Subject: Autonomous robots for pallet transport

We run factories and warehouses across Europe and want an autonomous mobile robot that carries a loaded 1,200 x 800 mm pallet, 1,350 kg in all, on its deck. We need 500 a year. We operate and repair them ourselves, and a stopped robot holds up a line, so this is a premium product.

It may be up to 1,500 mm long, 1,050 mm wide, 360 mm high and 300 kg, and must turn on the spot in a 1,750 mm aisle. Loaded, it travels at 1.2 m/s, starts at 0.3 m/s² up a 1% slope, and crosses 10 mm steps and 25 mm gaps.

Our top modules run on 48 V, so the robot should too. Count on a mean draw of 240 W loaded; we need 6.75 hours. One person must swap the battery without tools, lifting no more than 15 kg. The robot also charges itself at a dock, and from a cable when it is flat.

The halls are at 5 to 40 °C, with dust and drips: IP52. People walk among the robots, so ISO 3691-4 applies. They must be detected all round, and a stop must be within reach from every side. We must be able to free the brakes when the controls are dead.

Our fitters need to reach the electronics with a pallet still on the deck, and to change wheels and casters without removing the deck. We lift the robot by four M12 eye bolts to DIN 580. Top modules need one M23 power, three M17 signal, one M12 network and one RP-SMA antenna connector, covered when unused.

You build vehicles in small series around your own welding shop. Tooling must pay back within three years at this volume, and final assembly should need only hand tools and a hoist.

# The design

**1. What the floor and the pallet ask**

I size at the limits: 1,350 kg of load and 300 kg of robot make 1,650 kg, or 16.2 kN. Starting at 0.3 m/s² takes 495 N and the slope 162 N. Rolling resistance, assumed at 1.5%, takes 243 N. Together that is 900 N.

**2. Turning inside a 1,750 mm aisle**

Two driven wheels stand on the middle cross-line and steer by their speed difference. The farthest corner then sweeps a radius of √(587² + 367²) + 88 = 780 mm, a circle of 1,561 mm. A steered front wheel with a fixed axle 545 mm behind the middle would sweep about 2,560 mm. Four swivel casters, 545 mm before and behind the axle, carry the ends.

**3. Grip, full or empty**

- Fixed drive wheels between four casters can lose the floor in a hollow.
- Sprung drive wheels may press with only part of the empty weight. Half of 2.94 kN, at a friction of 0.5, gives 740 N, less than the 900 N needed.
- I therefore join each drive wheel to the front caster of its side by a rocking arm, a bogie. Its pivot lies 220 mm from the axle and 325 mm from the caster.

With a centred load the pivots carry 545/765 of the weight and the wheels 325/545 of that: 42%, or 3.4 kN a wheel. Each caster takes about 2.3 kN and is rated at 500 kg.

The arms rock 2 degrees each way between polyurethane buffers. One 40 mm hardened shaft carries both arms, so their bending moments balance in the shaft instead of twisting the side walls.

The frame still stands on four points, two pivots and two rear casters. A twisted floor therefore shifts load from one diagonal to the other. How much a drive wheel then keeps for its grip has to be worked out from the frame's stiffness in twist.

**4. Torque at the drive wheels**

The 900 N needs 45 N·m at each 200 mm wheel. A 48 V, 750 W servo motor with a 25:1 planetary gearbox gives 56 N·m rated and 130 N·m peak. At 1.2 m/s the wheel makes 115 rpm and the motor 2,875. Near the end of the charge, at 41 V, a motor wound for 3,000 rpm at 48 V would reach only 2,560, or 1.07 m/s. Ours is wound for 3,500 and keeps 2,990. That takes about 17% more current: 21 A of the drive's 25, and 48 of its 50 at peak.

Turning on the spot from rest is harder, because the casters must swivel under load. I estimate 93 N·m at a floor friction of 0.6 and 122 at 0.8, still to be tested. Twin caster wheels that turn separately, with crowned treads, keep that scrub down.

The wheel's load goes through two 6207 bearings in the arm and bypasses the gearbox. At peak torque the 8 x 7 x 50 keys see 130,000/15/(3 x 42) = 69 MPa on their flanks. Four bolts hold each wheel to its hub, so the bearings stay in place when a tyre is worn.

**5. A stiff body 322 mm high**

Welded tubes would need a bracket for every box and would take height from the bays. I use a tub of laser-cut S355 plate: 6 mm walls, a 4 mm floor and an 8 mm top frame, with outriggers and ribs reaching out under the deck.

With the load spread evenly, the front overhang bends the frame by 12.4 N/mm x 432²/2 = 1.16 kN·m. The two 265 mm walls, less their pivot holes, take that at about 11 MPa. The weakest place is over the motor openings, where 130 mm of wall is left: with the whole load on the four corner pads, 1.86 kN·m bends it at about 55 MPa. The notch effect of the openings' corners is still to be worked out.

The deck is 12 mm of 6061-T6, about 35 kg before its openings. Steel of equal stiffness would be 8.3 mm thick and weigh 69 kg, twice as much. Nine rubber pads lie under the pallet's blocks.

**6. Electronics under a standing pallet**

Hatches in the deck would be blocked by the load, so most of the electronics sit in two end drawers that draw out 300 mm. The front one holds the computer, router and safety controller; the rear one holds power distribution.

Sealing the whole hull would mean sealing round the moving bogies. Instead, each end bay is closed by a 6 mm plate on a hollow foam gasket. The gasket pushes back with 0.1 N/mm x 1,200 mm = 120 N. With the two plungers that throw the drawer out, this puts about 75 N on each of two latches rated at 300 N. Units outside the bays are sealed types, and the lamp boards are varnished.

**7. Seeing people all round**

A scanner at one end would be blind behind. Two safety scanners hang in opposite corners, and each sweeps 270 degrees through a 44 mm deep slot, 200 mm above the floor. Two depth cameras in front span 114 degrees. Eight proximity sensors watch the floor at the skirt. There is a stop button at each corner.

**8. Energy that one person can lift**

A 14 kg pack of 47.7 V and 43.5 Ah slides in from the left, behind the motors. One of 11 kg and 34.2 Ah would last 6.8 hours when new, with less than 1% in hand, and fall short as it aged. A lever draws it 16 mm off its contacts, and the hatch can't shut while the lever is down.

The dock feeds two pads under the front, live only on the dock. The cable socket feeds through an ideal diode, so its pins are dead and its charger can wake a flat robot. A key switch feeds the brakes from the battery through its own converter.

**9. Cables that move**

Trunk cables loop from terminal strips to the drawers and roll out with them. Motor cables hang slack above the gearmotors. Leads enter the bays through sealed strips in the bulkheads and grommets in the side walls.

**Making, at 500 a year**

- Frame: laser-cut plates, most of them located by 40 mm tabs, in one fixture; tapped, welded and powder coated.
- Bogie arms: ductile iron, sand cast with draft and at least 2 mm of stock on the faces that seat the gearbox and caster.
- Drive shafts and hubs: turned; the shafts' seats are ground in one holding. The pivot shaft is sawn and ground.
- Hatches, corner covers and corner rims: PC-ABS, injection moulded, mostly with 3 mm walls and 1 degree of draft.
- Straight rims and light diffusers: extruded, because their section is constant.
- Drawers, fascias and brackets: laser cut and folded.
- Deck: routed from both sides.
- Bought: drives, bearings, casters, battery, sensors, latches, rails and electronics, apart from three kinds of circuit board of our own.

**Assembly and service**

1. Weld and coat the frame.
2. Let the pivot shaft line up its collars, then tighten them. Fit buffers, charging pads, motor drives and terminal strips.
3. Build each bogie on the bench, slide it on, and fit its wheel and the rear casters.
4. Fit the battery, then the tested drawers.
5. Fit corners, scanners, side hatches and fascias.
6. Lower the deck and screw it down.

Casters unbolt from below. For a drive wheel, jack the robot, unscrew the side hatch and undo four bolts.

**Check against the brief**

- Size 1,350 x 910 x 322 mm: met. Turning circle 1,561 mm: met. Turning from rest with the full load takes up to 122 of the 130 N·m by my estimate; to be tested.
- Mass under 300 kg: nominally 247 kg, but my piece-by-piece estimate is 274 kg. Within the limit; to be weighed.
- 1,350 kg on a 1,200 x 800 pallet: strength to be tested. I expect the deck's corners to sink 1.2 mm with the whole load on the four corner pads; the scanners have 4 mm.
- 1.2 m/s: met at 48 V; near the end of the charge, at 41 V, met by the sum: 3,500 x 41/48 = 2,990 rpm, and 2,875 are needed; to be tested. Starting on the slope: met at 45 of 56 N·m with the casters trailing, if rolling resistance is 1.5%. With the casters standing across, as after a turn on the spot, it isn't shown: the torque that swings them round has to be added and set against the 130 N·m peak.
- 25 mm gap: met; a 100 mm caster sinks 1.6 mm.
- 10 mm step: missed from rest. The front casters need 0.75 x 4.7 = 3.5 kN and the drives give 2.6. Rolling at 0.5 m/s should do it; to be tested. So the controller makes a robot that has stopped against a step back off 0.6 m, if the scanners see free floor behind it, and run up: 0.5²/(2 x 0.3) = 0.42 m to reach that speed, and the rest for the casters to swing round. Where it can't back off, the miss stays open: that takes larger casters, as the drive wheels' grip ends at 0.5 x 6.8 = 3.4 kN, and stronger drives, as each drive wheel itself needs about 3.4 kN x 44 mm = 150 N·m to climb from rest.
- 48 V: met; the pack gives 47.7 V nominal, and 41 to 54 V over its charge. 6.75 hours: to be tested. A new, full pack gives 2,075 Wh / 240 W = 8.6 hours, and 6.9 hours at 80% of its capacity.
- Battery swap without tools: met. Its nominal mass is 14 kg of the 15 allowed; the pack is to be weighed.
- Dock and cable charging: to be tested.
- IP52, 5 to 40 °C, detection of people all round and ISO 3691-4: to be tested.
- A stop within reach from every side: met. The four buttons are on the long sides, 227 mm from the ends.
- Brake release with dead controls: met while the battery has charge. With a flat one, swap the pack first.
- Electronics with a pallet on the deck: met for the units in the drawers, though most are unscrewed from below with a short key, 52 mm above the floor. Met for the terminal strips: they unscrew from inside their bays and come out through the drawers' openings, once a drawer is off its rails. Met for the upper corners and the sensor distributors behind them: a corner's leads unplug through the side hatch, and its three screws come out from below, in the scanners' slot. It can then sink 4 mm. The rim overlaps it by 2, or 3.2 when the load presses the deck's corners down, so it drops clear; an overlap of 8 mm would lock it in. Missed for the motor drives, which come out upward; I left them out of the drawers to keep these small, and the miss stays open. Missed for the scanners too: without the corners they stand bare, but they reach 14 mm above the rim's foot and can't pass under it. The motor drives must come out through the side walls, whose strength is then to be worked out again; for the scanners, a way out under the rim has to be worked out.
- Wheels and casters with the deck on: met; the casters' bolts stand clear of their forks, and a 200 mm wheel slides out under the fascia, whose edge is 217 mm up.
- Eye bolts: met; four M12 threads 23 mm deep take the 20.5 mm shanks, and at 45 degrees DIN 580 allows 240 kg each, so even two carry 300 kg. Connectors: met; one M23, three M17, one M12 and one RP-SMA sit under two lids.
- Hand tools and hoist: met for final assembly; bearings, bushes, clinch nuts and pressed standoffs need a press beforehand, on the bench. Tooling payback: not costed; before release, the price of moulds, dies and patterns has to be set against what they save on 1,500 robots.

**Parts locked in under the pallet**

The model that follows has neither of these two ways out, for the motor drives and for the scanners. Both hold up its release.

design.py (build123d, millimetres) builds the pieces and their assembly, and ends with product, the parts list, where each made piece names the folder of its shop programs. Its other words: bodies: what moves as one, the first standing still; joins: how the copies of a body hold; joints: a tree, each at 0 in the pose drawn; stops: copies that meet at the end of a range; couples: gears, screws, belts and cables; followers: pushed along until they touch; rolls: how it runs on the floor; springs: their two ends; cables: drawn only; order: each copy with the way it comes from, and how far; show: about six seconds of the product at work; along: threaded on before the wire is fixed; carries: the load of its use; yearly: how many are made in a year; spec: the ratings, loads, sizes and flows of such a product; drives: what moves each axis; tools: tool points with their payload. Part 1 of 6:

FILE: design.py
"""Heavy-load autonomous mobile robot: two driven wheels on bogies, four casters and a flat deck for 1,350 kg.

The front is -x and the left side is -y. The origin lies on the floor, under the middle of the drive axle.
"""

import math
from functools import cache

from build123d import *


# Outline
LENGTH, WIDTH, HEIGHT = 1350, 910, 322
RIM_W = 23
BODY_X, BODY_Y = LENGTH / 2 - RIM_W, WIDTH / 2 - RIM_W  # load face and corner covers
CORNER_R = 65
ARC_X, ARC_Y = BODY_X - CORNER_R, BODY_Y - CORNER_R  # centre of a corner's arc, and the origin of the corner pieces
STEP, STEP_RUN = 23, 28  # the corners stand proud of the hatches
FACE_X, FACE_Y = BODY_X - STEP, BODY_Y - STEP
SEAM_X, SEAM_Y, SEAM_GAP = 388, 220, 1
SLOT_DEPTH, SLOT_CORNER = 44, 72  # the waist along which the scanners look
SLOT_X, SLOT_Y = FACE_X - SLOT_DEPTH, FACE_Y - SLOT_DEPTH
SKIRT_Z, LEDGE_Z, UPSTAND_Z, BAND_Z, RIM_Z, COVER_TOP = 47, 177, 213, 217, 290, 292  # an unscrewed upper corner sinks 4, clear of the rim
WALL, DRAFT, LEDGE_DRAFT, LEDGE_BLEND = 3, 1, 3, 2
RETURN = 14  # how far a cover's edge turns inward

# Deck
PAD_L, PAD_W, PAD_T, PAD_R = 145, 100, 2, 14  # under the nine blocks of a 1,200 x 800 pallet
PAD_X, PAD_MID_X, PAD_Y = 557, 534, 354
DECK_Z, DECK_T = HEIGHT - PAD_T, 12
DECK_UNDER = DECK_Z - DECK_T
DECK_SCREW_X, DECK_SCREW_YS, DECK_SCREW_MID = 481, (328, 363), 161
DECK_BORE_D, DECK_BORE_DEPTH, PAD_NOTCH_D = 14, 8.5, 16
EYE_Y, EYE_MOUTH_D, EYE_HOLE_D = 188, 17, 25  # the bosses for M12 eye bolts come up flush through the deck
LID_L, LID_W, LID_T, LID_R, LID_Y = 172, 140, 3, 5, 183
LID_SCREW_X, LID_SCREW_Y = 78, 62
WELL_L, WELL_W, WELL_R = 136, 106, 10  # opening under a lid
GASKET_W, GASKET_T, GASKET_GROOVE, GASKET_PLAY = 7, 3, 2, 0.5
BOSS_SEAL_D, BOSS_SEAL_T, BOSS_SEAT_DEPTH, SEAL_DEPTH, SEAL_PLAY, ROOF_GASKET_OUT = 36, 5, 3.5, 4, 1, 3  # seals in the deck's underside
RIM_EDGE_R, RIM_GAP, RIM_FLANGE, RIM_SCREW_IN = 8, 0.3, 18, 10
SIDE_RIM_SCREWS, END_RIM_SCREWS = (-320, 0, 320), (-150, 150)
CORNER_RIM_SCREWS = [(BODY_X - RIM_SCREW_IN, 290), (535, BODY_Y - RIM_SCREW_IN), (450, BODY_Y - RIM_SCREW_IN)]

# Lamps, buttons and sensors
LAMP_W, LAMP_H, LAMP_R, LAMP_Z, LAMP_END_Y, LAMP_SIDE_X = 35, 64, 6, 255, 272, 515
LAMP_SCREW_PITCH, LAMP_BOARD_W, LAMP_BOARD_H, LAMP_BOARD_DEPTH = 44, 30, 56, 11
STOP_X, STOP_Z, STOP_PLATE_Y, STOP_WINDOW_W, STOP_WINDOW_H = 448, 259, 422, 44, 52
SPACERS = [(596, 244), (STOP_X - 44, 376), (STOP_X + 44, 376)]  # carry an upper corner
SPACER_L = 75
PANEL_X, PANEL_Y, PANEL_SILL, PANEL_FLOOR, PANEL_T = 592, 300, 231, 227, 2  # the pocket in the rear left corner
PANEL_BUTTON_YS, PANEL_BUTTON_Z, PANEL_SCREWS = (320, 350, 380, 410), 260, [(630, 335), (615, 395)]
SCANNER_X, SCANNER_Y, SCANNER_Z = 590, 371, 169  # its beam runs 200 above the floor
HOOD_R, HOOD_H, SCANNER_R, SCANNER_H, SCANNER_BACK = 47, 52, 53, 135, 55
SCANNER_SCREW_W, SCANNER_SCREW_Z, SCANNER_BRACKET_T, SCANNER_LIFT = 44, 75, 4, 1.5
SCANNER_JACKS, SCANNER_CLAMPS = [(-73, -39), (-73, 39), (-106, 0)], [(-80, -28), (-80, 28), (-94, 0)]  # along the corner's diagonal and across it
JACK_L, JACK_TIP_D, JACK_SEAT_D = 10, 1.25, 3
SCANNER_RIM_GAP = 3  # round a scanner's head
STRIP_Z, STRIP_H, SIDE_STRIP_L, END_STRIP_L = 191, 18, 650, 280  # status light
TAPE_W, TAPE_T = 10, 2.4  # the LED tape in a diffuser
LATCH_Z, SIDE_LATCH_X, END_LATCH_Y, LATCH_TRAVEL = 196, 346, 167, 10
CAM_LATCH_D, CAM_LATCH_FLATS, CAM_PULL, CAM_TURN, CAM_REACH, CAM_W, CAM_T = 16, 14, 4, 90, 20, 13, 4  # the drawers' compression latches
RECESS_Z, RECESS_TOP_W, RECESS_FOOT_W, RECESS_SEAM_W, RECESS_R = 72, 192, 144, 204, 14  # camera recess
CAMERA_Y, CAMERA_Z, CAMERA_DEPTH, CAMERA_TURN = 59, 123, 14, 28  # the two look across each other and span 114 degrees
CAMERA_L, CAMERA_W, CAMERA_BACK, CAMERA_SCREW_PITCH = 90, 25, 29, 45
PROXIMITY = [(BODY_X, 250, 0), (428, BODY_Y, 90)]  # place in a cover's face, and heading
PROXIMITY_IN, PROXIMITY_Z, PROXIMITY_DIP = 19, 50, 25  # the lens looks out under the skirt, at the floor 70 beyond the rim
PROXIMITY_H, PROXIMITY_W, PROXIMITY_EAR_T, PROXIMITY_SCREW_PITCH, PROXIMITY_SCREW_IN, PROXIMITY_BRACKET_T = 14, 14, 4, 24, 45, 3
PLUNGER_D, PLUNGER_L, PLUNGER_PIN_D, PLUNGER_STROKE, PLUNGER_PRELOAD = 10, 35, 4, 8, 5.5  # throw the unlatched hatches out
SIDE_PLUNGER_X, SIDE_PLUNGER_Z, END_PLUNGER_Y, END_PLUNGER_Z = 312, 208.5, 204, 110

# Running gear
WHEEL_D, WHEEL_W, WHEEL_Y, TYRE_T = 200, 60, 326, 18
AXLE_Z = WHEEL_D / 2
CASTER_X, CASTER_Y, CASTER_D = 545, 320, 100
CASTER_TRAIL, TREAD_CROWN_R = 32, 50
CASTER_H, CASTER_PLATE_L, CASTER_PLATE_W, CASTER_PLATE_T, CASTER_SEAT_T = 128, 110, 135, 8, 12
CASTER_BOLT_X, CASTER_BOLT_Y = 40, 52.5  # 80 x 105, clear of the fork, so that a caster is changed from below
PIVOT_X, PIVOT_D, PIVOT_PLAY, BOGIE_SWING, BOGIE_END_PLAY, SHIM_T = -220, 40, 0.06, 2, 0.5, 1
ARM_Y, ARM_H, ARM_W, ARM_WEB, ARM_FLANGE, ARM_KNEE_X = 260, 90, 44, 12, 11, -405
NECK_RISE, NECK_XS, SEAT_RUN_OUT, HAUNCH_X, HAUNCH_R, CAST_R = 7, (-456, -478, -510), 10, -428, 20, 5  # where the caster's pad grows out of the arm
ARM_IN, PIVOT_HUB_OUT, AXLE_BOSS_OUT, STOCK = -24, 76, 58, 2.5  # across the arm, from its middle
PIVOT_HUB_D, AXLE_BOSS_D, BUSH_OD, BUSH_L, BUSH_FLANGE = 72, 100, 44, 26, 2
BEARING_BORE, BEARING_OD, BEARING_W, BEARING_YS = 35, 72, 17, (246, 291)  # 6207
CLIP_GROOVE_D, CLIP_GROOVE_W, CLIP_T = 75, 2.65, 2.5  # DIN 472
SEAL_BORE, SEAL_OD, SEAL_W = 45, 62, 8
STUB_D, STUB_Y, SHAFT_COLLAR_Y, HUB_SEAT_D, SHAFT_END_Y = 30, 182, 240, 30, 382
KEY_W, KEY_H, KEY_L, KEY_DEPTH, KEY_YS = 8, 7, 50, 4, (211, 335)  # DIN 6885; 69 MPa on the flanks at 130 N m
HUB_Y = BEARING_YS[1] + BEARING_W
HUB_L, HUB_NECK, HUB_FLANGE_T, HUB_PILOT_L, HUB_D, HUB_PILOT_D, HUB_NOSE_D = 56, 13, 15, 10, 110, 50, 46
WEB_Y, WEB_T, CORE_RIM_T, WHEEL_BOLT_PCD = HUB_Y + HUB_NECK + HUB_FLANGE_T, 12, 8, 85
HEAVY_WASHERS = {10: (10.5, 25, 4), 20: (21, 44, 8)}  # DIN 7349: bore, outside and thickness
NUT_D, HUB_END_Y = 20, HUB_Y + HUB_L  # KM4 on M20 x 1
NUT_Y = HUB_END_Y + HEAVY_WASHERS[NUT_D][2]
GEAR_RATIO, GEARBOX_L, GEARBOX_SQUARE, GEARBOX_PCD, GEARBOX_PILOT = 25, 90, 116, 130, 80
MOTOR_L, MOTOR_D, MOTOR_SQUARE, MOTOR_FLANGE_D, MOTOR_PCD, MOTOR_SHAFT_D = 84, 88, 90, 112, 100, 14
BRAKE_L, BRAKE_PCD, ENCODER_L, ENCODER_PCD = 34, 72, 18, 56
GEARBOX_Y = ARM_Y + ARM_IN
MOTOR_Y = GEARBOX_Y - GEARBOX_L
BRAKE_Y = MOTOR_Y - MOTOR_L
ENCODER_Y = BRAKE_Y - BRAKE_L
BUFFER_D, BUFFER_H, BUFFER_STUD = 40, 15, 10

# Welded frame
PLATE, FLOOR_T, TOP_T, TRAY_T = 6, 4, 8, 3
FLOOR_Z, TUB_X, TUB_Y = 31, 556, 215
FLOOR_TOP, TOP_UNDER, TUB_OUT = FLOOR_Z + FLOOR_T, DECK_UNDER - TOP_T, TUB_Y + PLATE
END_FRAME_X = TUB_X - PLATE
TAB, TAB_PLAY = 40, 0.2
WALL_TAB_XS, BULKHEAD_TAB_ZS = (-420, -160, 160, 420), (90, 230)
BULKHEAD_XS, OUTRIGGER_X, RIB_XS = (-275, 341), 465, (105, 295)
OUTRIGGER_TAB_Z, RIB_TAB_Z, CORNER_TAB_X, KNEE_FOOT = 237, 255, 510, 24
CORNER_PLATE_Z = LEDGE_Z - WALL - PLATE
COVER_SCREWS = [(564, 243), (412, 342), (446, 342)]  # hold a lower corner
COLLAR_D, COLLAR_FLANGE_D, COLLAR_PCD = 50, 88, 72
LIFT_BOSS_D, BAY_WINDOW_Y = 24, 155
TERMINAL_Z, TERMINAL_ROW, OUTRIGGER_CABLE_Y = 252, 14, 322
ENTRY_Z, ENTRY_L, ENTRY_H = TERMINAL_Z + TERMINAL_ROW, 260, 28  # the cables' way through a bulkhead
CORNER_CABLE, SCANNER_CABLE, CABLE_HOLE_D, WALL_CABLE_D = (405, 244), (385, ENTRY_Z), 16, 7  # x and z in a side wall
SOCKET_Z, SOCKET_Y, SOCKET_TRAY_L = 250, 170, 160
SOCKETS = [(-42, 20), (0, 16), (42, 16)]  # x and thread
FASCIA_T, FASCIA_LIP, FASCIA_SCREW_IN = 2, 53, 35
SIDE_FASCIA_SCREWS, END_FASCIA_SCREWS = (-300, 0, 300), (-150, 150)
HINGE_X, HINGE_Y, HINGE_Z, HINGE_W, HINGE_BOSS = 365, 385, 55, 28, 14
HINGE_FOOT_YS, HINGE_LEAF_ZS = (322, 342), (76, 98)
HATCH_SWING, HATCH_OVERTRAVEL = 105, 0.75  # open, its edge is just off the floor; shut, it goes on until the ribs stop it
SWING = math.radians(BOGIE_SWING)
UPPER_BUFFER_X = round(PIVOT_X + BUFFER_D / 2 - ((CORNER_PLATE_Z - BUFFER_H - AXLE_Z) * math.cos(SWING) - ARM_H / 2) / math.sin(SWING))
STOP_SEAT_Z = round(AXLE_Z + (GEARBOX_SQUARE / 2 + (BUFFER_D / 2 - PIVOT_X) * math.sin(SWING)) / math.cos(SWING) + BUFFER_H, 1)  # over the axle
STOP_SEAT_W, STOP_SEAT_L = 52, 63

# Battery and electrics
BATTERY_L, BATTERY_W, BATTERY_H, BATTERY_X, BATTERY_Z, BATTERY_END = 545, 201, 96, 226, 74, -350
TRAY_W = BATTERY_W + 2 + 2 * TRAY_T
BATTERY_SOCKET_Y, BATTERY_SOCKET_PITCH = BATTERY_END + BATTERY_L + 12, 80
LEVER_Y, LEVER_Z, LEVER_T, LEVER_SWING, LEVER_LOCK, LEVER_STOP = -316, 92, 4, 90, (-12, 43), (33, 12)
LEVER_L, LEVER_BAR, LEVER_GAP, LEVER_PLAY = 100, (44, 60), 3, 1.5  # the gap lies beside the tray, and the play before the battery
PEG_D, PEG_PLAY, PEG_AT, BATTERY_DRAW = 8, 0.3, (-12, 14), 16  # the battery's peg, from the lever's pivot, and how far the lever moves it
LEVER_X = BATTERY_X + TRAY_W / 2 + LEVER_GAP
DRAWER_T, DRAWER_Z, DRAWER_L, DRAWER_TRAVEL = 2, 52, 210, 300
DRAWER_PLATE_T, DRAWER_PLATE_Y, DRAWER_PLATE_ZS = 6, 219, (36, 215)
BAY_GASKET_W, BAY_GASKET_T, BAY_GASKET_GAP = 8, 6, 4
DRAWER_FRONT = TUB_X + BAY_GASKET_GAP
DRAWER_SCREW_Y, DRAWER_SCREW_ZS, HATCH_POST_L, INSERT_D, INSERT_L = 178, (70, 160), 50, 5, 8
RAIL_L, RAIL_H, RAIL_T, RAIL_Z, RAIL_X, RAIL_STAGES = 200, 30, 24, 186, 448, 3
RAIL_SCREWS, SLIDER_SCREWS = (-75, 75), (-70, 50)
DRAWER_W = 2 * (TUB_Y - RAIL_T)
DRIVE_X, DRIVE_Z, DRIVE_SIZE = -180, 228, (130, 96, 36)
TERMINAL_SIZE, DISTRIBUTOR_SIZE, DISTRIBUTOR_Y = (200, 56, 30), (36, 80, 20), 262
PAD_STRIP_L, PAD_STRIP_W, PAD_STRIP_T, PAD_STRIP_X, PAD_STRIP_Y, PAD_POST_X = 160, 40, 4, -450, 60, 55  # charging pads
CARRIER_T, CARRIER_SCREW_X, CARRIER_SCREW_Y = 2, 75, 100
POST_H, POST_FLATS, POST_SLEEVE_D, POST_HOLE_D, POST_SEAL_D = 12, 13, 9, 24, 26
LUG_T, LUG_D, LUG_L = 1.2, 7, 22
BOARD_T, BOARD_CORNER, BOARD_HOLE_D, BOARD_HOLE_IN, STANDOFF_L = 1.6, 2, 3.2, 5, 8
POWER_BOARD_SIZE, POWER_BOARD_AT = (150, 120), (108, 70)  # places in a drawer: across it, and back from its front
LIGHT_BOARD_SIZE, LIGHT_BOARD_AT = (100, 70), (127, 86)
COMPUTER_SIZE, COMPUTER_AT = (130, 180, 56), (-117, 110)
ROUTER_SIZE, ROUTER_AT = (110, 74, 32), (127, 164)
SAFETY_SIZE, SAFETY_AT = (96, 136, 90), (4, 132)
CONVERTER_SIZE, CONVERTER_AT = (150, 76, 42), (-105, 50)
CONTACTOR_SIZE, CONTACTOR_ATS = (56, 72, 66), [(-150, 135), (-85, 135), (-20, 135)]  # two in series for the drives, one for the pads
FUSE_BOX_SIZE, FUSE_BOX_AT = (140, 56, 36), (108, 170)
DIODE_SIZE, DIODE_AT = (44, 70, 26), (8, 62)
RESISTOR_SIZE, RESISTOR_AT = (70, 24, 20), (-118, 188)
RELEASE_SIZE, RELEASE_AT = (96, 28, 44), (-25, 188)  # the converter that opens the brakes when the key is turned
UNIT_SCREW_IN = 12
SPEAKER_SIZE, SPEAKER_AT, ANTENNA_AT = (76, 76, 40), (104, 110), (-115, 145)  # places on the front drawer's plate: across it, and the height
SERVICE_Y, SERVICE_Z = 70, 150  # charging socket and brake release switch in the rear hatch
CAMERA_LEAD_Y, CAMERA_LEAD_RISE, CAMERA_BRACKET_PITCH = 78, 38, 36
THIN_LEAD_D, THICK_LEAD_D, POWER_LEAD_D, GROMMET_WALL = 4, 8, 12, 4  # leads through a drawer's plate
LINK_D, MOTOR_LEAD_D, CORNER_TRUNK_D, SENSOR_LEAD_D = 16, 14, 9, 3
TAPE_LEAD_IN, LEAD_CLIP_Z, DRIVE_TIE_Y = 6, 120, 141
ENTRIES = {  # the leads through each bulkhead: y, and the diameter that their cores and sheath take
    -1: {"antenna": (-120, 5), "network": (-108, 6), "scanner": (-96, WALL_CABLE_D), "signals 1": (-64, 8), "signals 2": (-48, 8), "left brake": (-32, 5), "left drive": (-16, 7),
         "link": (0, LINK_D), "right drive": (16, 7), "right brake": (32, 5), "battery data": (48, 5), "signals 3": (64, 8), "pad minus": (96, 6), "pad plus": (108, 6)},
    1: {"left drive": (-64, POWER_LEAD_D), "top power": (-48, 10), "link": (-16, LINK_D), "pad minus": (0, 6), "pad plus": (16, 6), "right drive": (32, POWER_LEAD_D),
        "battery plus": (48, 8), "battery minus": (64, 8), "scanner": (120, WALL_CABLE_D)}}

# Screw threads, ISO 261 and ISO 273
PITCH = {3: 0.5, 4: 0.7, 5: 0.8, 8: 1.25, 10: 1.5, 12: 1.75}
CLEAR = {3: 3.4, 4: 4.5, 5: 5.5, 8: 9, 10: 11}
CLINCH_HOLE, STANDOFF_HOLE, SMALL_PILOT, LARGE_PILOT = 5.4, 4.2, 2.3, 3.3

SIDES = (-1, 1)
QUADRANTS = [(-1, -1), (-1, 1), (1, -1), (1, 1)]  # front left, front right, rear left, rear right
UP, DOWN = (Align.CENTER, Align.CENTER, Align.MIN), (Align.CENTER, Align.CENTER, Align.MAX)


def tan(degrees):
    return math.tan(math.radians(degrees))


def four(x, y):
    return [(e * x, s * y) for e, s in QUADRANTS]


def polar(diameter, count, start=0):
    return [(diameter / 2 * math.cos(a), diameter / 2 * math.sin(a)) for a in (math.radians(start + 360 * k / count) for k in range(count))]


def corner(*points):
    """Points of the rear right corner, measured from the centre of its arc."""
    return [(x - ARC_X, y - ARC_Y) for x, y in points]


def outline(*points):
    """A face through the points (x, y); a point (x, y, r) is rounded."""
    with BuildSketch() as sketch:
        Polygon(*[p[:2] for p in points], align=None)
        for x, y, radius in (p for p in points if len(p) == 3):
            fillet(sketch.vertices().sort_by_distance((x, y, 0))[0], radius)
    face = sketch.face()
    return face if face.normal_at().Z > 0 else -face


def window(x0, x1, y0, y1, radius=0):
    return outline(*[(x, y, radius) if radius else (x, y) for x, y in ((x0, y0), (x1, y0), (x1, y1), (x0, y1))])


def drafted(face, start, end, angle=DRAFT):
    """A prism of the face that has its size at the level start and narrows toward the level end."""
    prism = Solid.extrude(face.moved(Pos(0, 0, start)), (0, 0, end - start))
    walls = [f for f in prism.faces() if abs(f.normal_at().Z) < 0.5]
    return prism.draft(walls, Plane((0, 0, start), z_dir=(0, 0, end - start)), angle)


def boss(diameter, length):
    """A drafted boss of the part that is being built, from each location along -z."""
    Cone(diameter / 2, diameter / 2 + length * tan(DRAFT), length, align=DOWN)


def holes(points, diameter, start=-400, end=400):
    """Holes along z in the part that is being built."""
    with Locations(*[(x, y, min(start, end)) for x, y in points]):
        Cylinder(diameter / 2, abs(end - start), align=UP, mode=Mode.SUBTRACT)


def pilots(points, diameter, mouth, floor):
    """Moulded holes for tapping screws, drafted from their floor down to their mouth."""
    with Locations(*[(x, y, floor) for x, y in points]):
        Cone(diameter / 2 + (floor - mouth) * tan(0.6 * DRAFT), diameter / 2, floor - mouth, align=DOWN, mode=Mode.SUBTRACT)


def countersinks(points, d, top):
    """Holes for ISO 10642 screws, sunk from the level top."""
    holes(points, CLEAR[d])
    with Locations(*[(x, y, top) for x, y in points]):
        Cone(CLEAR[d] / 2, 1.15 * d, 1.15 * d - CLEAR[d] / 2, align=DOWN, mode=Mode.SUBTRACT)


def turned(*points):
    """Revolves the profile of (diameter, z) points about z, in the part that is being built."""
    revolve(Plane.XZ * outline(*[(p[0] / 2, *p[1:]) for p in points]), Axis.Z)


def flange(a, b, leg, t, angle=90, radius=None):
    """Bend and straight leg on the edge a to b of a sheet that lies from z = 0 to t, on the left of that edge."""
    r, along = radius or t, Vector(*b) - Vector(*a)
    plane = Plane(Vector(*a), x_dir=(along.Y, -along.X, 0), z_dir=-along)
    on = lambda rho, turn: Vector(rho * math.sin(math.radians(turn)), r + t - rho * math.cos(math.radians(turn)))
    reach = Vector(math.cos(math.radians(angle)), math.sin(math.radians(angle))) * leg
    with BuildSketch() as section:
        with BuildLine():
            ThreePointArc(on(r + t, 0), on(r + t, angle / 2), on(r + t, angle))
            Polyline(on(r + t, angle), on(r + t, angle) + reach, on(r, angle) + reach, on(r, angle))
            ThreePointArc(on(r, angle), on(r, angle / 2), on(r, 0))
            Line(on(r, 0), on(r + t, 0))
        make_face()
    return Solid.extrude(plane * section.face(), along)


def cross_holes(plane, points, diameter, reach=20):
    """Holes square to a plane, in the part that is being built."""
    with Locations(*[plane.location * Pos(x, y) for x, y in points]):
        Cylinder(diameter / 2, 2 * reach, mode=Mode.SUBTRACT)


def mirrored(part, plane=Plane.XZ):
    with BuildPart() as other:
        mirror(part, plane)
    return other.part


# ---------------------------------------------------------------- Deck and rim

def deck_screw_points():
    return [p for y in DECK_SCREW_YS for p in four(DECK_SCREW_X, y)] + [(e * DECK_SCREW_MID, 0) for e in SIDES]


def lid_screw_points():
    return [(x, y + s * LID_Y) for s in SIDES for x, y in four(LID_SCREW_X, LID_SCREW_Y)]


def rim_screw_points():
    return ([p for x, y in CORNER_RIM_SCREWS for p in four(x, y)]
            + [(x, s * (FACE_Y - RIM_SCREW_IN)) for s in SIDES for x in SIDE_RIM_SCREWS]
            + [(e * (FACE_X - RIM_SCREW_IN), y) for e in SIDES for y in END_RIM_SCREWS])


def all_round(quarter):
    """The points of an outline that is symmetric both ways, from those of its rear right quarter."""
    half = quarter + [(-x, y, *r) for x, y, *r in reversed(quarter)]
    return half + [(x, -y, *r) for x, y, *r in reversed(half)]


def deck_plan():
    return outline(*all_round([(FACE_X, SEAM_Y, 10), (BODY_X, SEAM_Y + STEP_RUN), (BODY_X, BODY_Y, CORNER_R), (SEAM_X + STEP_RUN, BODY_Y), (SEAM_X, FACE_Y, 10)]))


def lid_seat():
    return window(-LID_L / 2 - 0.5, LID_L / 2 + 0.5, -LID_W / 2 - 0.5, LID_W / 2 + 0.5, LID_R + 0.5)


def well(margin=0):
    return window(-WELL_L / 2 - margin, WELL_L / 2 + margin, -WELL_W / 2 - margin, WELL_W / 2 + margin, WELL_R + margin)


def bay_window(e, margin=0):
    """The opening in the top frame through which an end bay is wired."""
    near, far = BULKHEAD_XS[e > 0] + e * (24 - margin), e * (END_FRAME_X - 12 + margin)
    return window(near, far, -BAY_WINDOW_Y - margin, BAY_WINDOW_Y + margin, 20 + margin)


def roof_groove(e):
    """Outer and inner wall of the groove for the gasket round a bay's window."""
    return bay_window(e, ROOF_GASKET_OUT + BAY_GASKET_W + SEAL_PLAY), bay_window(e, ROOF_GASKET_OUT - SEAL_PLAY)


LID_SEAT = HEIGHT - LID_T - DECK_UNDER
RIM_THREAD, LID_THREAD = 8.2, 6.2  # blind, so that no drip gets through
RIM_DRILL_DEPTH = 9.6  # the tap drill's point stays well under the load face


@cache
def make_deck():
    with BuildPart() as deck:
        extrude(deck_plan(), DECK_T)
        for shape, level in ((lid_seat(), LID_SEAT), (well(GASKET_W + GASKET_PLAY), LID_SEAT - GASKET_GROOVE), (well(), 0)):
            with BuildSketch(Plane.XY.offset(level)):
                with Locations(*[(0, s * LID_Y) for s in SIDES]):
                    add(shape)
            extrude(amount=DECK_T, mode=Mode.SUBTRACT)
        holes(deck_screw_points(), CLEAR[8])
        holes(deck_screw_points(), DECK_BORE_D, DECK_T - DECK_BORE_DEPTH)
        holes(four(DECK_SCREW_X, EYE_Y), EYE_HOLE_D)
        holes(four(DECK_SCREW_X, EYE_Y), BOSS_SEAL_D + 2 * SEAL_PLAY, 0, BOSS_SEAT_DEPTH)
        for outer, inner in map(roof_groove, SIDES):
            extrude(outer - inner, SEAL_DEPTH, dir=(0, 0, 1), mode=Mode.SUBTRACT)
        holes(lid_screw_points(), 3, LID_SEAT - LID_THREAD, LID_SEAT)
        holes(rim_screw_points(), 4, 0, RIM_THREAD)
    return deck.part


@cache
def make_pad():
    with BuildPart() as pad:
        with BuildSketch():
            RectangleRounded(PAD_L, PAD_W, PAD_R)
        extrude(amount=PAD_T)
    return pad.part


@cache
def make_corner_pad():
    with BuildPart() as pad:
        add(make_pad())
        holes([(DECK_SCREW_X - PAD_X, y - PAD_Y) for y in DECK_SCREW_YS], PAD_NOTCH_D)
    return pad.part


@cache
def make_lid():
    with BuildPart() as lid:
        with BuildSketch():
            RectangleRounded(LID_L, LID_W, LID_R)
        extrude(amount=LID_T)
        countersinks(four(LID_SCREW_X, LID_SCREW_Y), 3, LID_T)
    return lid.part


@cache
def make_lid_gasket():
    with BuildPart() as gasket:
        with BuildSketch():
            add(well(GASKET_W))
            add(well(GASKET_PLAY), mode=Mode.SUBTRACT)
        extrude(amount=GASKET_T)
    return gasket.part


def hollow_gasket(plan):  # drawn without its bore
    """A hollow D that hangs from z = 0; plan gives the outline that lies so far inside its outer edge. Squeezed by a third, it pushes back with 0.1 N a mm."""
    with BuildPart() as gasket:
        extrude(plan(0) - plan(BAY_GASKET_W), BAY_GASKET_T, dir=(0, 0, -1))
        fillet(gasket.edges().group_by(Axis.Z)[0], BAY_GASKET_T / 2)
    return gasket.part


@cache
def make_roof_gasket(e):
    return hollow_gasket(lambda inside: bay_window(e, ROOF_GASKET_OUT + BAY_GASKET_W - inside))


@cache
def make_boss_seal():
    """Stretched over a lifting boss, it shuts the gap round it in the deck."""
    return ring(LIFT_BOSS_D - 1, BOSS_SEAL_D, BOSS_SEAL_T)


RIM_H = DECK_Z - RIM_Z
RIM_LEAN = RIM_H * tan(DRAFT)


def straight_rim_section():
    """Outside and hollow, as (outward from the deck's edge, up from the rim's foot, radius)."""
    seat = RIM_H - DECK_T
    outside = [(RIM_GAP, 0), (RIM_W, 0, 2), (RIM_W - RIM_LEAN, RIM_H, RIM_EDGE_R), (RIM_GAP, RIM_H), (RIM_GAP, seat), (-RIM_FLANGE, seat), (-RIM_FLANGE, seat - WALL), (RIM_GAP, seat - WALL)]
    hollow = [(WALL, WALL, 1), (RIM_W - WALL, WALL, 1), (RIM_W - WALL, RIM_H - WALL, RIM_EDGE_R - WALL), (WALL, RIM_H - WALL, 1)]
    return outside, hollow


def straight_rim(half, screws):
    """An extruded bumper along x, its ends mitred to the corners' steps."""
    outside, hollow = straight_rim_section()
    mitre = [(half + y * STEP_RUN / STEP, y) for y in (-RIM_W, 2 * RIM_W)]
    with BuildPart() as rim:
        with BuildSketch(Plane.YZ):
            add(outline(*outside))
            add(outline(*hollow), mode=Mode.SUBTRACT)
        extrude(amount=half + 2 * STEP_RUN, both=True)
        extrude(outline(*mitre, *[(-x, y) for x, y in reversed(mitre)]), RIM_H, mode=Mode.INTERSECT)
        holes([(x, -RIM_SCREW_IN) for x in screws], CLEAR[5])  # room for the plastic to grow
    return rim.part


@cache
def make_side_rim():
    return straight_rim(SEAM_X - 2 * SEAM_GAP, SIDE_RIM_SCREWS)


@cache
def make_end_rim():
    return straight_rim(SEAM_Y - 2 * SEAM_GAP, END_RIM_SCREWS)


def round_corner(section):
    """A section (outward from the deck's edge, up) led along the end, round the arc and along the side."""
    face = Plane.XZ * outline(*[(u + CORNER_R, *rest) for u, *rest in section])
    with BuildPart() as run:
        revolve(face, Axis.Z, 90)
        extrude(face, ARC_Y - SEAM_Y, dir=(0, -1, 0))
        extrude(face.rotate(Axis.Z, 90), ARC_X - SEAM_X, dir=(-1, 0, 0))
    return run.part


def corner_rim_plan():
    x, y, far = SEAM_X + STEP_RUN, SEAM_Y + STEP_RUN, 2 * RIM_W
    return outline(*corner((ARC_X, y), (BODY_X + 1, y), (BODY_X + 1 + far, y + far * STEP_RUN / STEP), (BODY_X + 1 + far, BODY_Y + 1 + far),
                           (x + far * STEP_RUN / STEP, BODY_Y + 1 + far), (x, BODY_Y + 1), (x, ARC_Y)))


@cache
def corner_rim_room():
    """What the mould's core fills: the rim's hollow, and the space under its flange."""
    seat = RIM_H - DECK_T - WALL
    hollow = [(-2 * RIM_FLANGE, 0), (RIM_W - WALL, 0), (RIM_W - WALL - RIM_LEAN, RIM_H - WALL, RIM_EDGE_R - WALL), (RIM_GAP + WALL + 0.2, RIM_H - WALL), (RIM_GAP + WALL - 0.1, seat), (-2 * RIM_FLANGE, seat)]
    with BuildPart() as room:
        add(round_corner(hollow))
        add(drafted(offset(corner_rim_plan(), -WALL, kind=Kind.INTERSECTION, mode=Mode.PRIVATE).face(), 0, RIM_H), mode=Mode.INTERSECT)
    return room.part


def corner_rim(scanner):
    seat = RIM_H - DECK_T
    section = [(RIM_GAP + 1, 0), (RIM_W, 0), (RIM_W - RIM_LEAN, RIM_H, RIM_EDGE_R), (RIM_GAP + 0.2, RIM_H), (RIM_GAP, seat), (-RIM_FLANGE, seat), (-RIM_FLANGE - 0.1, seat - WALL), (RIM_GAP + 0.7, seat - WALL)]
    with BuildPart() as rim:
        add(round_corner(section))
        add(drafted(corner_rim_plan(), 0, RIM_H), mode=Mode.INTERSECT)
        add(corner_rim_room(), mode=Mode.SUBTRACT)
        holes(corner(*CORNER_RIM_SCREWS), CLEAR[5])
        if scanner:  # the flange is cut back, so that the loaded deck never bears on the scanner
            with Locations(Pos(*corner((SCANNER_X, SCANNER_Y))[0], seat)):
                Cone(SCANNER_R + SCANNER_RIM_GAP, SCANNER_R + SCANNER_RIM_GAP + WALL * tan(2 * DRAFT), WALL, align=DOWN, mode=Mode.SUBTRACT)
    return rim.part


@cache
def make_corner_rim():
    return corner_rim(scanner=True)


@cache
def make_mirrored_corner_rim():
    return mirrored(corner_rim(scanner=False))


# ---------------------------------------------------------------- Corner covers

def slot_line(behind, ends=0):
    """The back of the waist in a corner, from the side's seam to the end's."""
    x, y = SLOT_X - behind, SLOT_Y - behind
    cut = SLOT_CORNER - 0.6 * behind
    return corner((SEAM_X + SEAM_GAP + ends, y), (x - cut, y), (x, y - cut), (x, SEAM_Y + SEAM_GAP + ends))


def corner_plan():
    face = corner((FACE_X, SEAM_Y + SEAM_GAP), (BODY_X, SEAM_Y + STEP_RUN), (BODY_X, BODY_Y), (SEAM_X + STEP_RUN, BODY_Y), (SEAM_X + SEAM_GAP, FACE_Y))
    return outline(*[(*p, r) for p, r in zip(face, (7, 10, CORNER_R, 10, 7))], *slot_line(2 * WALL))


def corner_room_plan():
    """The inside of a corner cover, open toward the frame."""
    with BuildSketch() as plan:
        add(corner_plan())
        offset(amount=-WALL, kind=Kind.INTERSECTION)
        add(window(SEAM_X - ARC_X - 60, FACE_X - RETURN - ARC_X, SEAM_Y - ARC_Y - 60, FACE_Y - RETURN - ARC_Y))
    return plan.face()


def scanner_gap():
    with BuildSketch() as gap:
        with Locations(Location(corner((SCANNER_X, SCANNER_Y))[0], 45)):
            Circle(HOOD_R + 2)
            Rectangle(2 * SCANNER_BACK, 2 * HOOD_R + 4, align=(Align.MAX, Align.CENTER))
    return gap.face()


@cache
def lower_corner_room():
    return drafted(corner_room_plan(), SKIRT_Z, LEDGE_Z - WALL)


def lower_corner(scanner):
    under, seam = LEDGE_Z - WALL, 1.2
    shrunk = (LEDGE_Z - SKIRT_Z) * tan(DRAFT)
    with BuildPart() as cover:
        add(drafted(corner_plan(), SKIRT_Z, LEDGE_Z))
        add(lower_corner_room(), mode=Mode.SUBTRACT)
        with BuildSketch(Plane.XY.offset(LEDGE_Z - seam)):  # the seam round the top, broken by two tabs
            add(window(-ARC_X, BODY_X, -ARC_Y, BODY_Y))
            add(offset(corner_plan(), -shrunk - seam, kind=Kind.INTERSECTION, mode=Mode.PRIVATE), mode=Mode.SUBTRACT)
            add(window(-ARC_X, FACE_X - RETURN - ARC_X, -ARC_Y, FACE_Y - RETURN - ARC_Y), mode=Mode.SUBTRACT)
            with Locations(*corner((BODY_X, 305), (495, BODY_Y))):
                Rectangle(14, 14, mode=Mode.SUBTRACT)
        extrude(amount=seam, mode=Mode.SUBTRACT)
        add(drafted(outline(*slot_line(0, 2 * WALL), *reversed(slot_line(WALL, 2 * WALL))), LEDGE_Z, UPSTAND_Z, DRAFT / 2))
        foot = Wire.make_polygon([(x, y, LEDGE_Z) for x, y in slot_line(0, 2 * WALL)], close=False)
        fillet([edge for edge in cover.edges().filter_by_position(Axis.Z, LEDGE_Z - 0.1, LEDGE_Z + 0.1) if foot.distance_to(edge.center()) < 0.1], LEDGE_BLEND)
        (ex, ey), (ax, ay), (bx, _) = corner(*COVER_SCREWS)
        for ear in (window(ex - 11, ex + 24, ey - 13, ey + 13, 5), window(ax - 11, bx + 11, ay - 11, ay + 26, 5)):
            add(drafted(ear, under, LEDGE_Z))
        holes(corner(*COVER_SCREWS), CLEAR[5] + 0.5, under, LEDGE_Z)
        if scanner:
            add(drafted(scanner_gap(), UPSTAND_Z + 1, under - 1, DRAFT / 2), mode=Mode.SUBTRACT)
    return cover.part


@cache
def make_lower_scanner_cover():
    return lower_corner(scanner=True)


@cache
def make_lower_corner_cover():
    return mirrored(lower_corner(scanner=False))


@cache
def upper_corner_room():
    return drafted(corner_room_plan(), COVER_TOP, BAND_Z + WALL)


def upper_corner_windows():
    """The lamp's window in the end, and the lamp's and the stop button's in the side: (plane in the wall's outside, face)."""
    end = Plane((CORNER_R, LAMP_END_Y - ARC_Y, LAMP_Z), x_dir=(0, 1, 0), z_dir=(1, 0, 0))
    side = lambda x, z: Plane((x - ARC_X, CORNER_R, z), x_dir=(-1, 0, 0), z_dir=(0, 1, 0))
    lamp = window(-LAMP_W / 2, LAMP_W / 2, -LAMP_H / 2, LAMP_H / 2, LAMP_R)
    stop = window(-STOP_WINDOW_W / 2, STOP_WINDOW_W / 2, -STOP_WINDOW_H / 2, STOP_WINDOW_H / 2, LAMP_R)
    return [(end, lamp), (side(LAMP_SIDE_X, LAMP_Z), lamp), (side(STOP_X, STOP_Z), stop)]


SPACER_FOOT = TOP_UNDER - SPACER_L
STOP_PLATE_T = 2
SPACER_SEATS = (SPACER_FOOT, SPACER_FOOT - STOP_PLATE_T, SPACER_FOOT - STOP_PLATE_T)


def panel_pocket():
    return drafted(window(PANEL_X - ARC_X - 1, 2 * CORNER_R, PANEL_Y - ARC_Y - 1, 2 * CORNER_R), COVER_TOP, PANEL_SILL)


def upper_corner(scanner=False, panel=False):
    floor = BAND_Z + WALL
    with BuildPart() as cover:
        add(drafted(corner_plan(), COVER_TOP, BAND_Z))
        add(upper_corner_room(), mode=Mode.SUBTRACT)
        for plane, shape in upper_corner_windows():
            extrude(plane * shape, -2 * WALL, mode=Mode.SUBTRACT)
        for (x, y), seat in zip(corner(*SPACERS), SPACER_SEATS):  # sunk screw heads
            with Locations((x, y, floor)):
                Cone(8.2, 8, seat - floor, align=UP)
            with Locations((x, y, BAND_Z)):
                Cone(5.2, 5, seat - floor, align=UP, mode=Mode.SUBTRACT)
        holes(corner(*SPACERS), CLEAR[4])
        if scanner:
            extrude(scanner_gap().moved(Pos(0, 0, BAND_Z)), WALL, mode=Mode.SUBTRACT)
        if panel:
            add(panel_pocket(), mode=Mode.SUBTRACT)
            with Locations(*[(x, y, floor) for x, y in corner(*PANEL_SCREWS)]):
                Cone(3.4, 3.2, PANEL_FLOOR - floor, align=UP)
            holes(corner(*PANEL_SCREWS), SMALL_PILOT, BAND_Z + 1.5, PANEL_FLOOR)
    return cover.part


@cache
def make_upper_scanner_cover():
    return upper_corner(scanner=True)


@cache
def make_upper_corner_cover():
    return mirrored(upper_corner())


@cache
def make_upper_panel_cover():
    return mirrored(upper_corner(panel=True))


@cache
def lens_room():
    return drafted(window(2.3 - LAMP_W / 2, LAMP_W / 2 - 2.3, 2.3 - LAMP_H / 2, LAMP_H / 2 - 2.3, LAMP_R - 2), -WALL - 1.5, -2)


@cache
def make_signal_lens():
    """Its face lies on z = 0; the flange is bonded to the inside of the cover."""
    screws = [(0, s * LAMP_SCREW_PITCH / 2) for s in SIDES]
    with BuildPart() as lens:
        add(drafted(window(0.3 - LAMP_W / 2, LAMP_W / 2 - 0.3, 0.3 - LAMP_H / 2, LAMP_H / 2 - 0.3, LAMP_R), -WALL, 0))
        add(drafted(window(-2.5 - LAMP_W / 2, LAMP_W / 2 + 2.5, -2 - LAMP_H / 2, LAMP_H / 2 + 2, LAMP_R + 2), -WALL - 1.5, -WALL))
        add(lens_room(), mode=Mode.SUBTRACT)
        with Locations(*[(x, y, -2) for x, y in screws]):
            boss(5.8, LAMP_BOARD_DEPTH - 2)
        pilots(screws, SMALL_PILOT, -LAMP_BOARD_DEPTH, -2.2)
    return lens.part


@cache
def make_stop_plate():
    """Yellow ground of a stop button; its foot lies under two spacers."""
    t, back, half = STOP_PLATE_T, SPACERS[1][1] - STOP_PLATE_Y, STOP_X - SPACERS[1][0]
    wide, foot = STOP_WINDOW_W / 2 + 7, SPACER_SEATS[1]
    with BuildPart() as plate:
        extrude(outline((-half - 9, back - 9, 4), (half + 9, back - 9, 4), (half + 9, back + 9, 4), (wide, back + 9, 4), (wide, -2 * t), (-wide, -2 * t), (-wide, back + 9, 4), (-half - 9, back + 9, 4)), t)
        add(flange((wide, -2 * t), (-wide, -2 * t), RIM_Z - foot - 2 * t, t))
        holes([(s * half, back) for s in SIDES], CLEAR[4])
        cross_holes(Plane.XZ, [(0, STOP_Z - foot)], 16.2)
    return plate.part


@cache
def make_control_panel():
    """Floor, button face and cheek of the pocket in the rear left corner."""
    t, edge = PANEL_T, CORNER_R - WALL - 2
    x, y = PANEL_X - ARC_X, ARC_Y - PANEL_Y
    leg = COVER_TOP - PANEL_FLOOR - 2 * t - 1
    with BuildPart() as panel:
        with BuildSketch():
            Circle(edge)
            add(window(0, edge, 0, y - t))
            add(window(x + t, edge, -edge, y), mode=Mode.INTERSECT)
            add(window(x, x + 2 * t, y - 2 * t, y), mode=Mode.SUBTRACT)  # relief between the bends
        extrude(amount=t)
        add(flange((x + t, y - 2 * t), (x + t, -math.sqrt(edge ** 2 - (x + t) ** 2)), leg, t))
        add(flange((edge, y - t), (x + 2 * t, y - t), leg, t))
        cross_holes(Plane.YZ.offset(x), [(ARC_Y - b, PANEL_BUTTON_Z - PANEL_FLOOR) for b in PANEL_BUTTON_YS], 19.2, 2 * t)
        holes([(px, -py) for px, py in corner(*PANEL_SCREWS)], CLEAR[3])
    return panel.part


# ---------------------------------------------------------------- Fascias and hatches

def fascia(half, screws):
    """A folded channel; its face lies on z = 0, y is the height, and a side hatch's bolts catch behind its lower lip."""
    t, long = FASCIA_T, half - 1.5 * SEAM_GAP
    with BuildPart() as band:
        extrude(window(-long, long, 2 * t, TOP_UNDER - BAND_Z - 2 * t), t)
        add(flange((-long, 2 * t), (long, 2 * t), FASCIA_LIP - 2 * t, t))
        add(flange((long, TOP_UNDER - BAND_Z - 2 * t), (-long, TOP_UNDER - BAND_Z - 2 * t), FASCIA_SCREW_IN + 10 - 2 * t, t))
        cross_holes(Plane.XZ.offset(BAND_Z - TOP_UNDER), [(x, FASCIA_SCREW_IN) for x in screws], CLINCH_HOLE)
    return band.part


@cache
def make_side_fascia():
    return fascia(SEAM_X, SIDE_FASCIA_SCREWS)


@cache
def make_end_fascia():
    return fascia(SEAM_Y, END_FASCIA_SCREWS)


# A hatch has its face on z = 0, looking along +z; y is the height above the floor.
HATCH_BACK = -SLOT_DEPTH - WALL
LEDGE_BACK = LEDGE_Z + SLOT_DEPTH * tan(LEDGE_DRAFT)
HATCH_PARTING = [(SKIRT_Z, -RETURN + 2), (LEDGE_Z - 22, -RETURN + 2), (LEDGE_Z - 6, HATCH_BACK), (UPSTAND_Z + 0.1, HATCH_BACK)]  # (y, z) of its back edge


def across(section, half):
    """A section (y, z) drawn out along x, between drafted ends."""
    with BuildPart() as body:
        extrude(Plane.YZ * outline(*section), half, both=True)
        add(drafted(window(-half, half, 0, HEIGHT), HATCH_BACK - 30, 1, DRAFT / 2), mode=Mode.INTERSECT)
    return body.part


@cache
def hatch_room(half):
    back = HATCH_BACK - 20
    return across([(SKIRT_Z + WALL - 1, back), (SKIRT_Z + WALL + 0.2, -WALL, 1), (LEDGE_Z - WALL, -WALL, 1), (LEDGE_Z - WALL + (-back - WALL) * tan(LEDGE_DRAFT), back)], half - SEAM_GAP / 2 - WALL)


def hatch(half, ribs, latch_x, strip_l, bosses, boss_l, pilot):
    section = [*HATCH_PARTING, (UPSTAND_Z, -SLOT_DEPTH), (LEDGE_BACK, -SLOT_DEPTH, LEDGE_BLEND), (LEDGE_Z, 0, 2), (SKIRT_Z + 0.2, 0, 2)]
    body = across(section, half - SEAM_GAP / 2)
    with BuildPart() as door:
        add(body)
        add(hatch_room(half), mode=Mode.SUBTRACT)
        for x in ribs:
            add(body & drafted(window(x - 0.95, x + 0.95, SKIRT_Z + 1, LEDGE_BACK), -1, HATCH_BACK, DRAFT / 2))
        with Locations(*[(x, y, -WALL) for x, y in bosses]):
            boss(pilot + 5.1, boss_l - WALL)
        pilots(bosses, pilot, -boss_l, -WALL + 0.5)
        extrude(window(-strip_l / 2 - 0.5, strip_l / 2 + 0.5, STRIP_Z - STRIP_H / 2, STRIP_Z + STRIP_H / 2).moved(Pos(0, 0, HATCH_BACK)), WALL, mode=Mode.SUBTRACT)
        holes([(s * latch_x, LATCH_Z) for s in SIDES], 22.4, HATCH_BACK, -SLOT_DEPTH)
    return door.part


@cache
def make_side_hatch():
    hinges = [(s * HINGE_X, z) for s in SIDES for z in HINGE_LEAF_ZS]
    return hatch(SEAM_X, (-290, -175, -58, 58, 175, 290), SIDE_LATCH_X, SIDE_STRIP_L, hinges, HINGE_BOSS, LARGE_PILOT)


HATCH_POSTS = [(s * DRAWER_SCREW_Y, z) for s in SIDES for z in DRAWER_SCREW_ZS]
HATCH_BOSS_L = FACE_X - DRAWER_FRONT - DRAWER_PLATE_T - HATCH_POST_L


@cache
def end_hatch():
    return hatch(SEAM_Y, (-125, 125), END_LATCH_Y, END_STRIP_L, HATCH_POSTS, HATCH_BOSS_L, INSERT_D - 0.3)


@cache
def make_rear_hatch():
    with BuildPart() as door:
        add(end_hatch())
        holes([(s * SERVICE_Y, SERVICE_Z) for s in SIDES], 22.4)
    return door.part


def camera_seat(x):
    """Depth of the recess's slanted seat, x from the middle."""
    return -CAMERA_DEPTH + (x - CAMERA_Y) * tan(CAMERA_TURN)

@cache
def camera_recess(wall=0):
    """The W-shaped hollow with a nose between the cameras; with wall, its back."""
    sink = 1.15 * wall
    foot = Plane((0, RECESS_Z - wall, 0), x_dir=(1, 0, 0), z_dir=(0, -1, -tan(LEDGE_DRAFT)))
    top = Plane((0, LEDGE_Z + 5, 0), x_dir=(1, 0, 0), z_dir=(0, -1, 0))
    sections = []
    for plane, lip, flank, nose in ((foot, RECESS_FOOT_W / 2, CAMERA_Y + 11, -14), (top, RECESS_TOP_W / 2, CAMERA_Y + 15, -3)):
        valley = CAMERA_Y - 14
        half = [(lip + wall + 0.5, 5), (lip + wall, 0.5 - sink / 2), (flank + wall, camera_seat(flank + wall) - sink, 3), (valley, camera_seat(valley) - sink, 4), (9, nose - sink, 12)]
        sections.append(plane * outline(*half, *[(-x, *rest) for x, *rest in reversed(half)]))
    low, left, right = RECESS_Z - wall - 0.2, RECESS_FOOT_W / 2 + wall + 0.1, RECESS_TOP_W / 2 + wall + 1
    mouth = outline((-left, low, RECESS_R + wall), (left, low, RECESS_R + wall), (right, LEDGE_Z + 10), (-right, LEDGE_Z + 10))  # rounds the corners of its foot
    return Solid.make_loft([s.outer_wire() for s in sections], ruled=True) & drafted(mouth, 5, HATCH_BACK, DRAFT)


def camera_eyes():
    return [drafted(window(x - 8.6, x + 8.6, CAMERA_Z - CAMERA_L / 2 + 2, CAMERA_Z + CAMERA_L / 2 - 2, 8.4), -1, -2 * CAMERA_DEPTH, DRAFT / 2) for x in (-CAMERA_Y, CAMERA_Y)]


@cache
def make_front_hatch():
    behind = across([(SKIRT_Z + WALL, -1), (LEDGE_Z - 1, -1), (LEDGE_Z, HATCH_BACK), (SKIRT_Z + WALL, HATCH_BACK)], SEAM_Y)
    with BuildPart() as door:
        add(end_hatch())
        add(camera_recess(WALL) & behind)
        add([camera_recess(), *camera_eyes()], mode=Mode.SUBTRACT)
        with BuildSketch():  # the seam round the recess
            add(window(-RECESS_SEAM_W / 2, RECESS_SEAM_W / 2, RECESS_Z - 5, LEDGE_Z - 3))
            add(window(1 - RECESS_SEAM_W / 2, RECESS_SEAM_W / 2 - 1, RECESS_Z - 4, LEDGE_Z), mode=Mode.SUBTRACT)
        extrude(amount=-0.6, mode=Mode.SUBTRACT)
    return door.part


DIFFUSER_BACK, DIFFUSER_SKIN = WALL + 1.5, 2


def diffuser_section():
    """A plug for the hatch's slit and a flange behind it; the channel in its back takes the LED tape."""
    plug, lap, channel = STRIP_H / 2 - 0.3, STRIP_H / 2 + 2.5, TAPE_W / 2 + 0.2
    half = [(channel, -DIFFUSER_SKIN), (channel, -DIFFUSER_BACK), (lap, -DIFFUSER_BACK), (lap, -WALL), (plug, -WALL), (plug, 0)]
    return [(-y, z) for y, z in reversed(half)] + half


def diffuser(length):
    with BuildPart() as strip:
        extrude(Plane.YZ * outline(*diffuser_section()), length / 2, both=True)
    return strip.part


@cache
def make_side_diffuser():
    return diffuser(SIDE_STRIP_L)


@cache
def make_end_diffuser():
    return diffuser(END_STRIP_L)


# ---------------------------------------------------------------- Welded frame
# Each plate lies from z = 0 to its thickness. Tabs set the plates to each other in the fixture.

def slot(x, y, length, width):
    return window(x - length / 2 - TAB_PLAY, x + length / 2 + TAB_PLAY, y - width / 2 - TAB_PLAY, y + width / 2 + TAB_PLAY)


def wall_slots():
    return [slot(x, s * (TUB_Y + PLATE / 2), TAB, PLATE) for x in WALL_TAB_XS for s in SIDES]


def unit_holes(size):
    """The four screws of a bought box, from its middle."""
    return four(size[0] / 2 - UNIT_SCREW_IN, size[1] / 2 - UNIT_SCREW_IN)


def pad_post_points():
    return [(PAD_STRIP_X + x, y) for x, y in four(PAD_POST_X, PAD_STRIP_Y)]


CARRIER_SCREWS = [(PAD_STRIP_X + x, y) for x, y in four(CARRIER_SCREW_X, CARRIER_SCREW_Y)]


@cache
def make_floor():
    edge, wing, near, far = TUB_OUT + 9, HINGE_FOOT_YS[1] + 12, WHEEL_D / 2 + 30, HINGE_X + 20
    with BuildPart() as floor:
        with BuildSketch():
            add(outline(*all_round([(END_FRAME_X, edge, 5), (far, edge, 10), (far, wing, 10), (near, wing, 10), (near, edge, 10), (GEARBOX_SQUARE / 2 + 20, edge), (GEARBOX_SQUARE / 2 + 11, TUB_OUT)])))
            with Locations((OUTRIGGER_X, 0)):  # carries the knees' feet
                RectangleRounded(4 * PLATE, 2 * (TUB_OUT + KNEE_FOOT + PLATE), PLATE)
            add(wall_slots(), mode=Mode.SUBTRACT)
        extrude(amount=FLOOR_T)
        holes([p for y in HINGE_FOOT_YS for p in four(HINGE_X, y)], CLEAR[5])
        holes(pad_post_points(), POST_HOLE_D)
        holes(CARRIER_SCREWS, 4)
    return floor.part


SPACER_POINTS = [p for x, y in SPACERS for p in four(x, y)]
FASCIA_POINTS = ([(x, s * (FACE_Y - FASCIA_SCREW_IN)) for s in SIDES for x in SIDE_FASCIA_SCREWS]
                 + [(e * (FACE_X - FASCIA_SCREW_IN), y) for e in SIDES for y in END_FASCIA_SCREWS])


@cache
def make_top_frame():
    x, y = FACE_X - RIM_FLANGE - 3, FACE_Y - RIM_FLANGE - 3
    notch_x, notch_y = SCANNER_X - 88, SCANNER_Y - 91  # room for the scanners
    with BuildPart() as top:
        with BuildSketch():
            add(outline(*all_round([(x, notch_y, 8), (notch_x, notch_y, 10), (notch_x, y, 4)])))
            add(window(-125, 125, -95, 95, 20), mode=Mode.SUBTRACT)
            for s, wall in zip(SIDES, BULKHEAD_XS):
                add([bay_window(s), window(s * 185, wall - s * 14, -175, 175, 20)], mode=Mode.SUBTRACT)
                add(window(-WELL_L / 2, WELL_L / 2, s * (LID_Y - WELL_W / 2), s * (TUB_Y - 15), WELL_R), mode=Mode.SUBTRACT)
            for e, s in QUADRANTS:
                for near, far in ((RIB_XS[0] + 25, RIB_XS[1] - 25), (RIB_XS[1] + 25, OUTRIGGER_X - 8)):
                    add(window(e * near, e * far, s * (TUB_OUT + 30), s * (y - 32), 10), mode=Mode.SUBTRACT)
            add(wall_slots(), mode=Mode.SUBTRACT)
        extrude(amount=TOP_T)
        holes(four(DECK_SCREW_X, EYE_Y), LIFT_BOSS_D + 2 * TAB_PLAY)
        holes(four(*COVER_SCREWS[0]), 12)  # for the driver
        holes(deck_screw_points(), 8)
        countersinks(SPACER_POINTS + FASCIA_POINTS, 4, TOP_T)
    return top.part


@cache
def make_side_wall():
    """x is the robot's length and y the height."""
    motor = GEARBOX_SQUARE / 2 + 8
    with BuildPart() as wall:
        with BuildSketch():
            add(window(-END_FRAME_X, END_FRAME_X, FLOOR_TOP, TOP_UNDER))
            add([window(x - TAB / 2, x + TAB / 2, FLOOR_Z + 0.5, DECK_UNDER - 0.5) for x in WALL_TAB_XS])
            add(window(-motor, motor, 0, AXLE_Z + 70, 20), mode=Mode.SUBTRACT)
            add(window(BATTERY_X - TRAY_W / 2 - 0.5, BATTERY_X + TRAY_W / 2 + 0.5, BATTERY_Z - TRAY_T, BATTERY_Z + BATTERY_H + 6, 4), mode=Mode.SUBTRACT)
            add([slot(BATTERY_X + s * BATTERY_SOCKET_PITCH / 2, BATTERY_Z - TRAY_T, 10, 6) for s in SIDES], mode=Mode.SUBTRACT)  # the tray's nuts pass here
            add([slot(x, z, PLATE, TAB) for x in BULKHEAD_XS for z in BULKHEAD_TAB_ZS], mode=Mode.SUBTRACT)
            for e in SIDES:
                add([slot(e * OUTRIGGER_X, OUTRIGGER_TAB_Z, PLATE, TAB), slot(e * CORNER_TAB_X, CORNER_PLATE_Z + PLATE / 2, TAB, PLATE)], mode=Mode.SUBTRACT)
                add([slot(e * x, RIB_TAB_Z, PLATE, TAB) for x in RIB_XS], mode=Mode.SUBTRACT)
            add([slot(x, z + CASTER_SEAT_T / 2, TAB, CASTER_SEAT_T) for x, z in ((CORNER_TAB_X, CASTER_H), (0, STOP_SEAT_Z))], mode=Mode.SUBTRACT)
            add(slot(0, RIB_TAB_Z, PLATE, TAB), mode=Mode.SUBTRACT)
        extrude(amount=PLATE)
        holes([(PIVOT_X, AXLE_Z)], COLLAR_D + 2 * TAB_PLAY)
        holes([(PIVOT_X + x, AXLE_Z + z) for x, z in polar(COLLAR_PCD, 4, 45)], CLEAR[8])
        holes([(e * x, z) for e in SIDES for x, z in (CORNER_CABLE, SCANNER_CABLE)], CABLE_HOLE_D)
        holes([(e * RAIL_X + x, RAIL_Z) for e in SIDES for x in RAIL_SCREWS], CLEAR[4] + 1)  # room to set the drawer's plate parallel to its seat
        holes([(DRIVE_X + x, DRIVE_Z + z) for x, z in unit_holes(DRIVE_SIZE)], CLEAR[5] + 1)
    return wall.part


TERMINAL_SCREWS = [(s * (TERMINAL_SIZE[0] / 2 - 7), 0) for s in SIDES]
DISTRIBUTOR_SCREWS = [(0, s * (DISTRIBUTOR_SIZE[1] / 2 - 8)) for s in SIDES]
END_PLUNGERS = [(s * END_PLUNGER_Y, END_PLUNGER_Z) for s in SIDES]


def entry_window(margin=0):
    return window(-ENTRY_L / 2 - margin, ENTRY_L / 2 + margin, ENTRY_Z - ENTRY_H / 2 - margin, ENTRY_Z + ENTRY_H / 2 + margin, 6 + margin)


def outrigger_window():
    middle = OUTRIGGER_CABLE_Y - TUB_OUT
    return window(middle - 20, middle + 20, CORNER_PLATE_Z + PLATE + 30, TOP_UNDER - 16, 14)


@cache
def make_bulkhead():
    """x is across the robot and y the height."""
    with BuildPart() as wall:
        with BuildSketch():
            add(window(-TUB_Y, TUB_Y, FLOOR_TOP, TOP_UNDER))
            add([window(-TUB_OUT + 0.5, TUB_OUT - 0.5, z - TAB / 2, z + TAB / 2) for z in BULKHEAD_TAB_ZS])
            add(entry_window(), mode=Mode.SUBTRACT)
        extrude(amount=PLATE)
    return wall.part
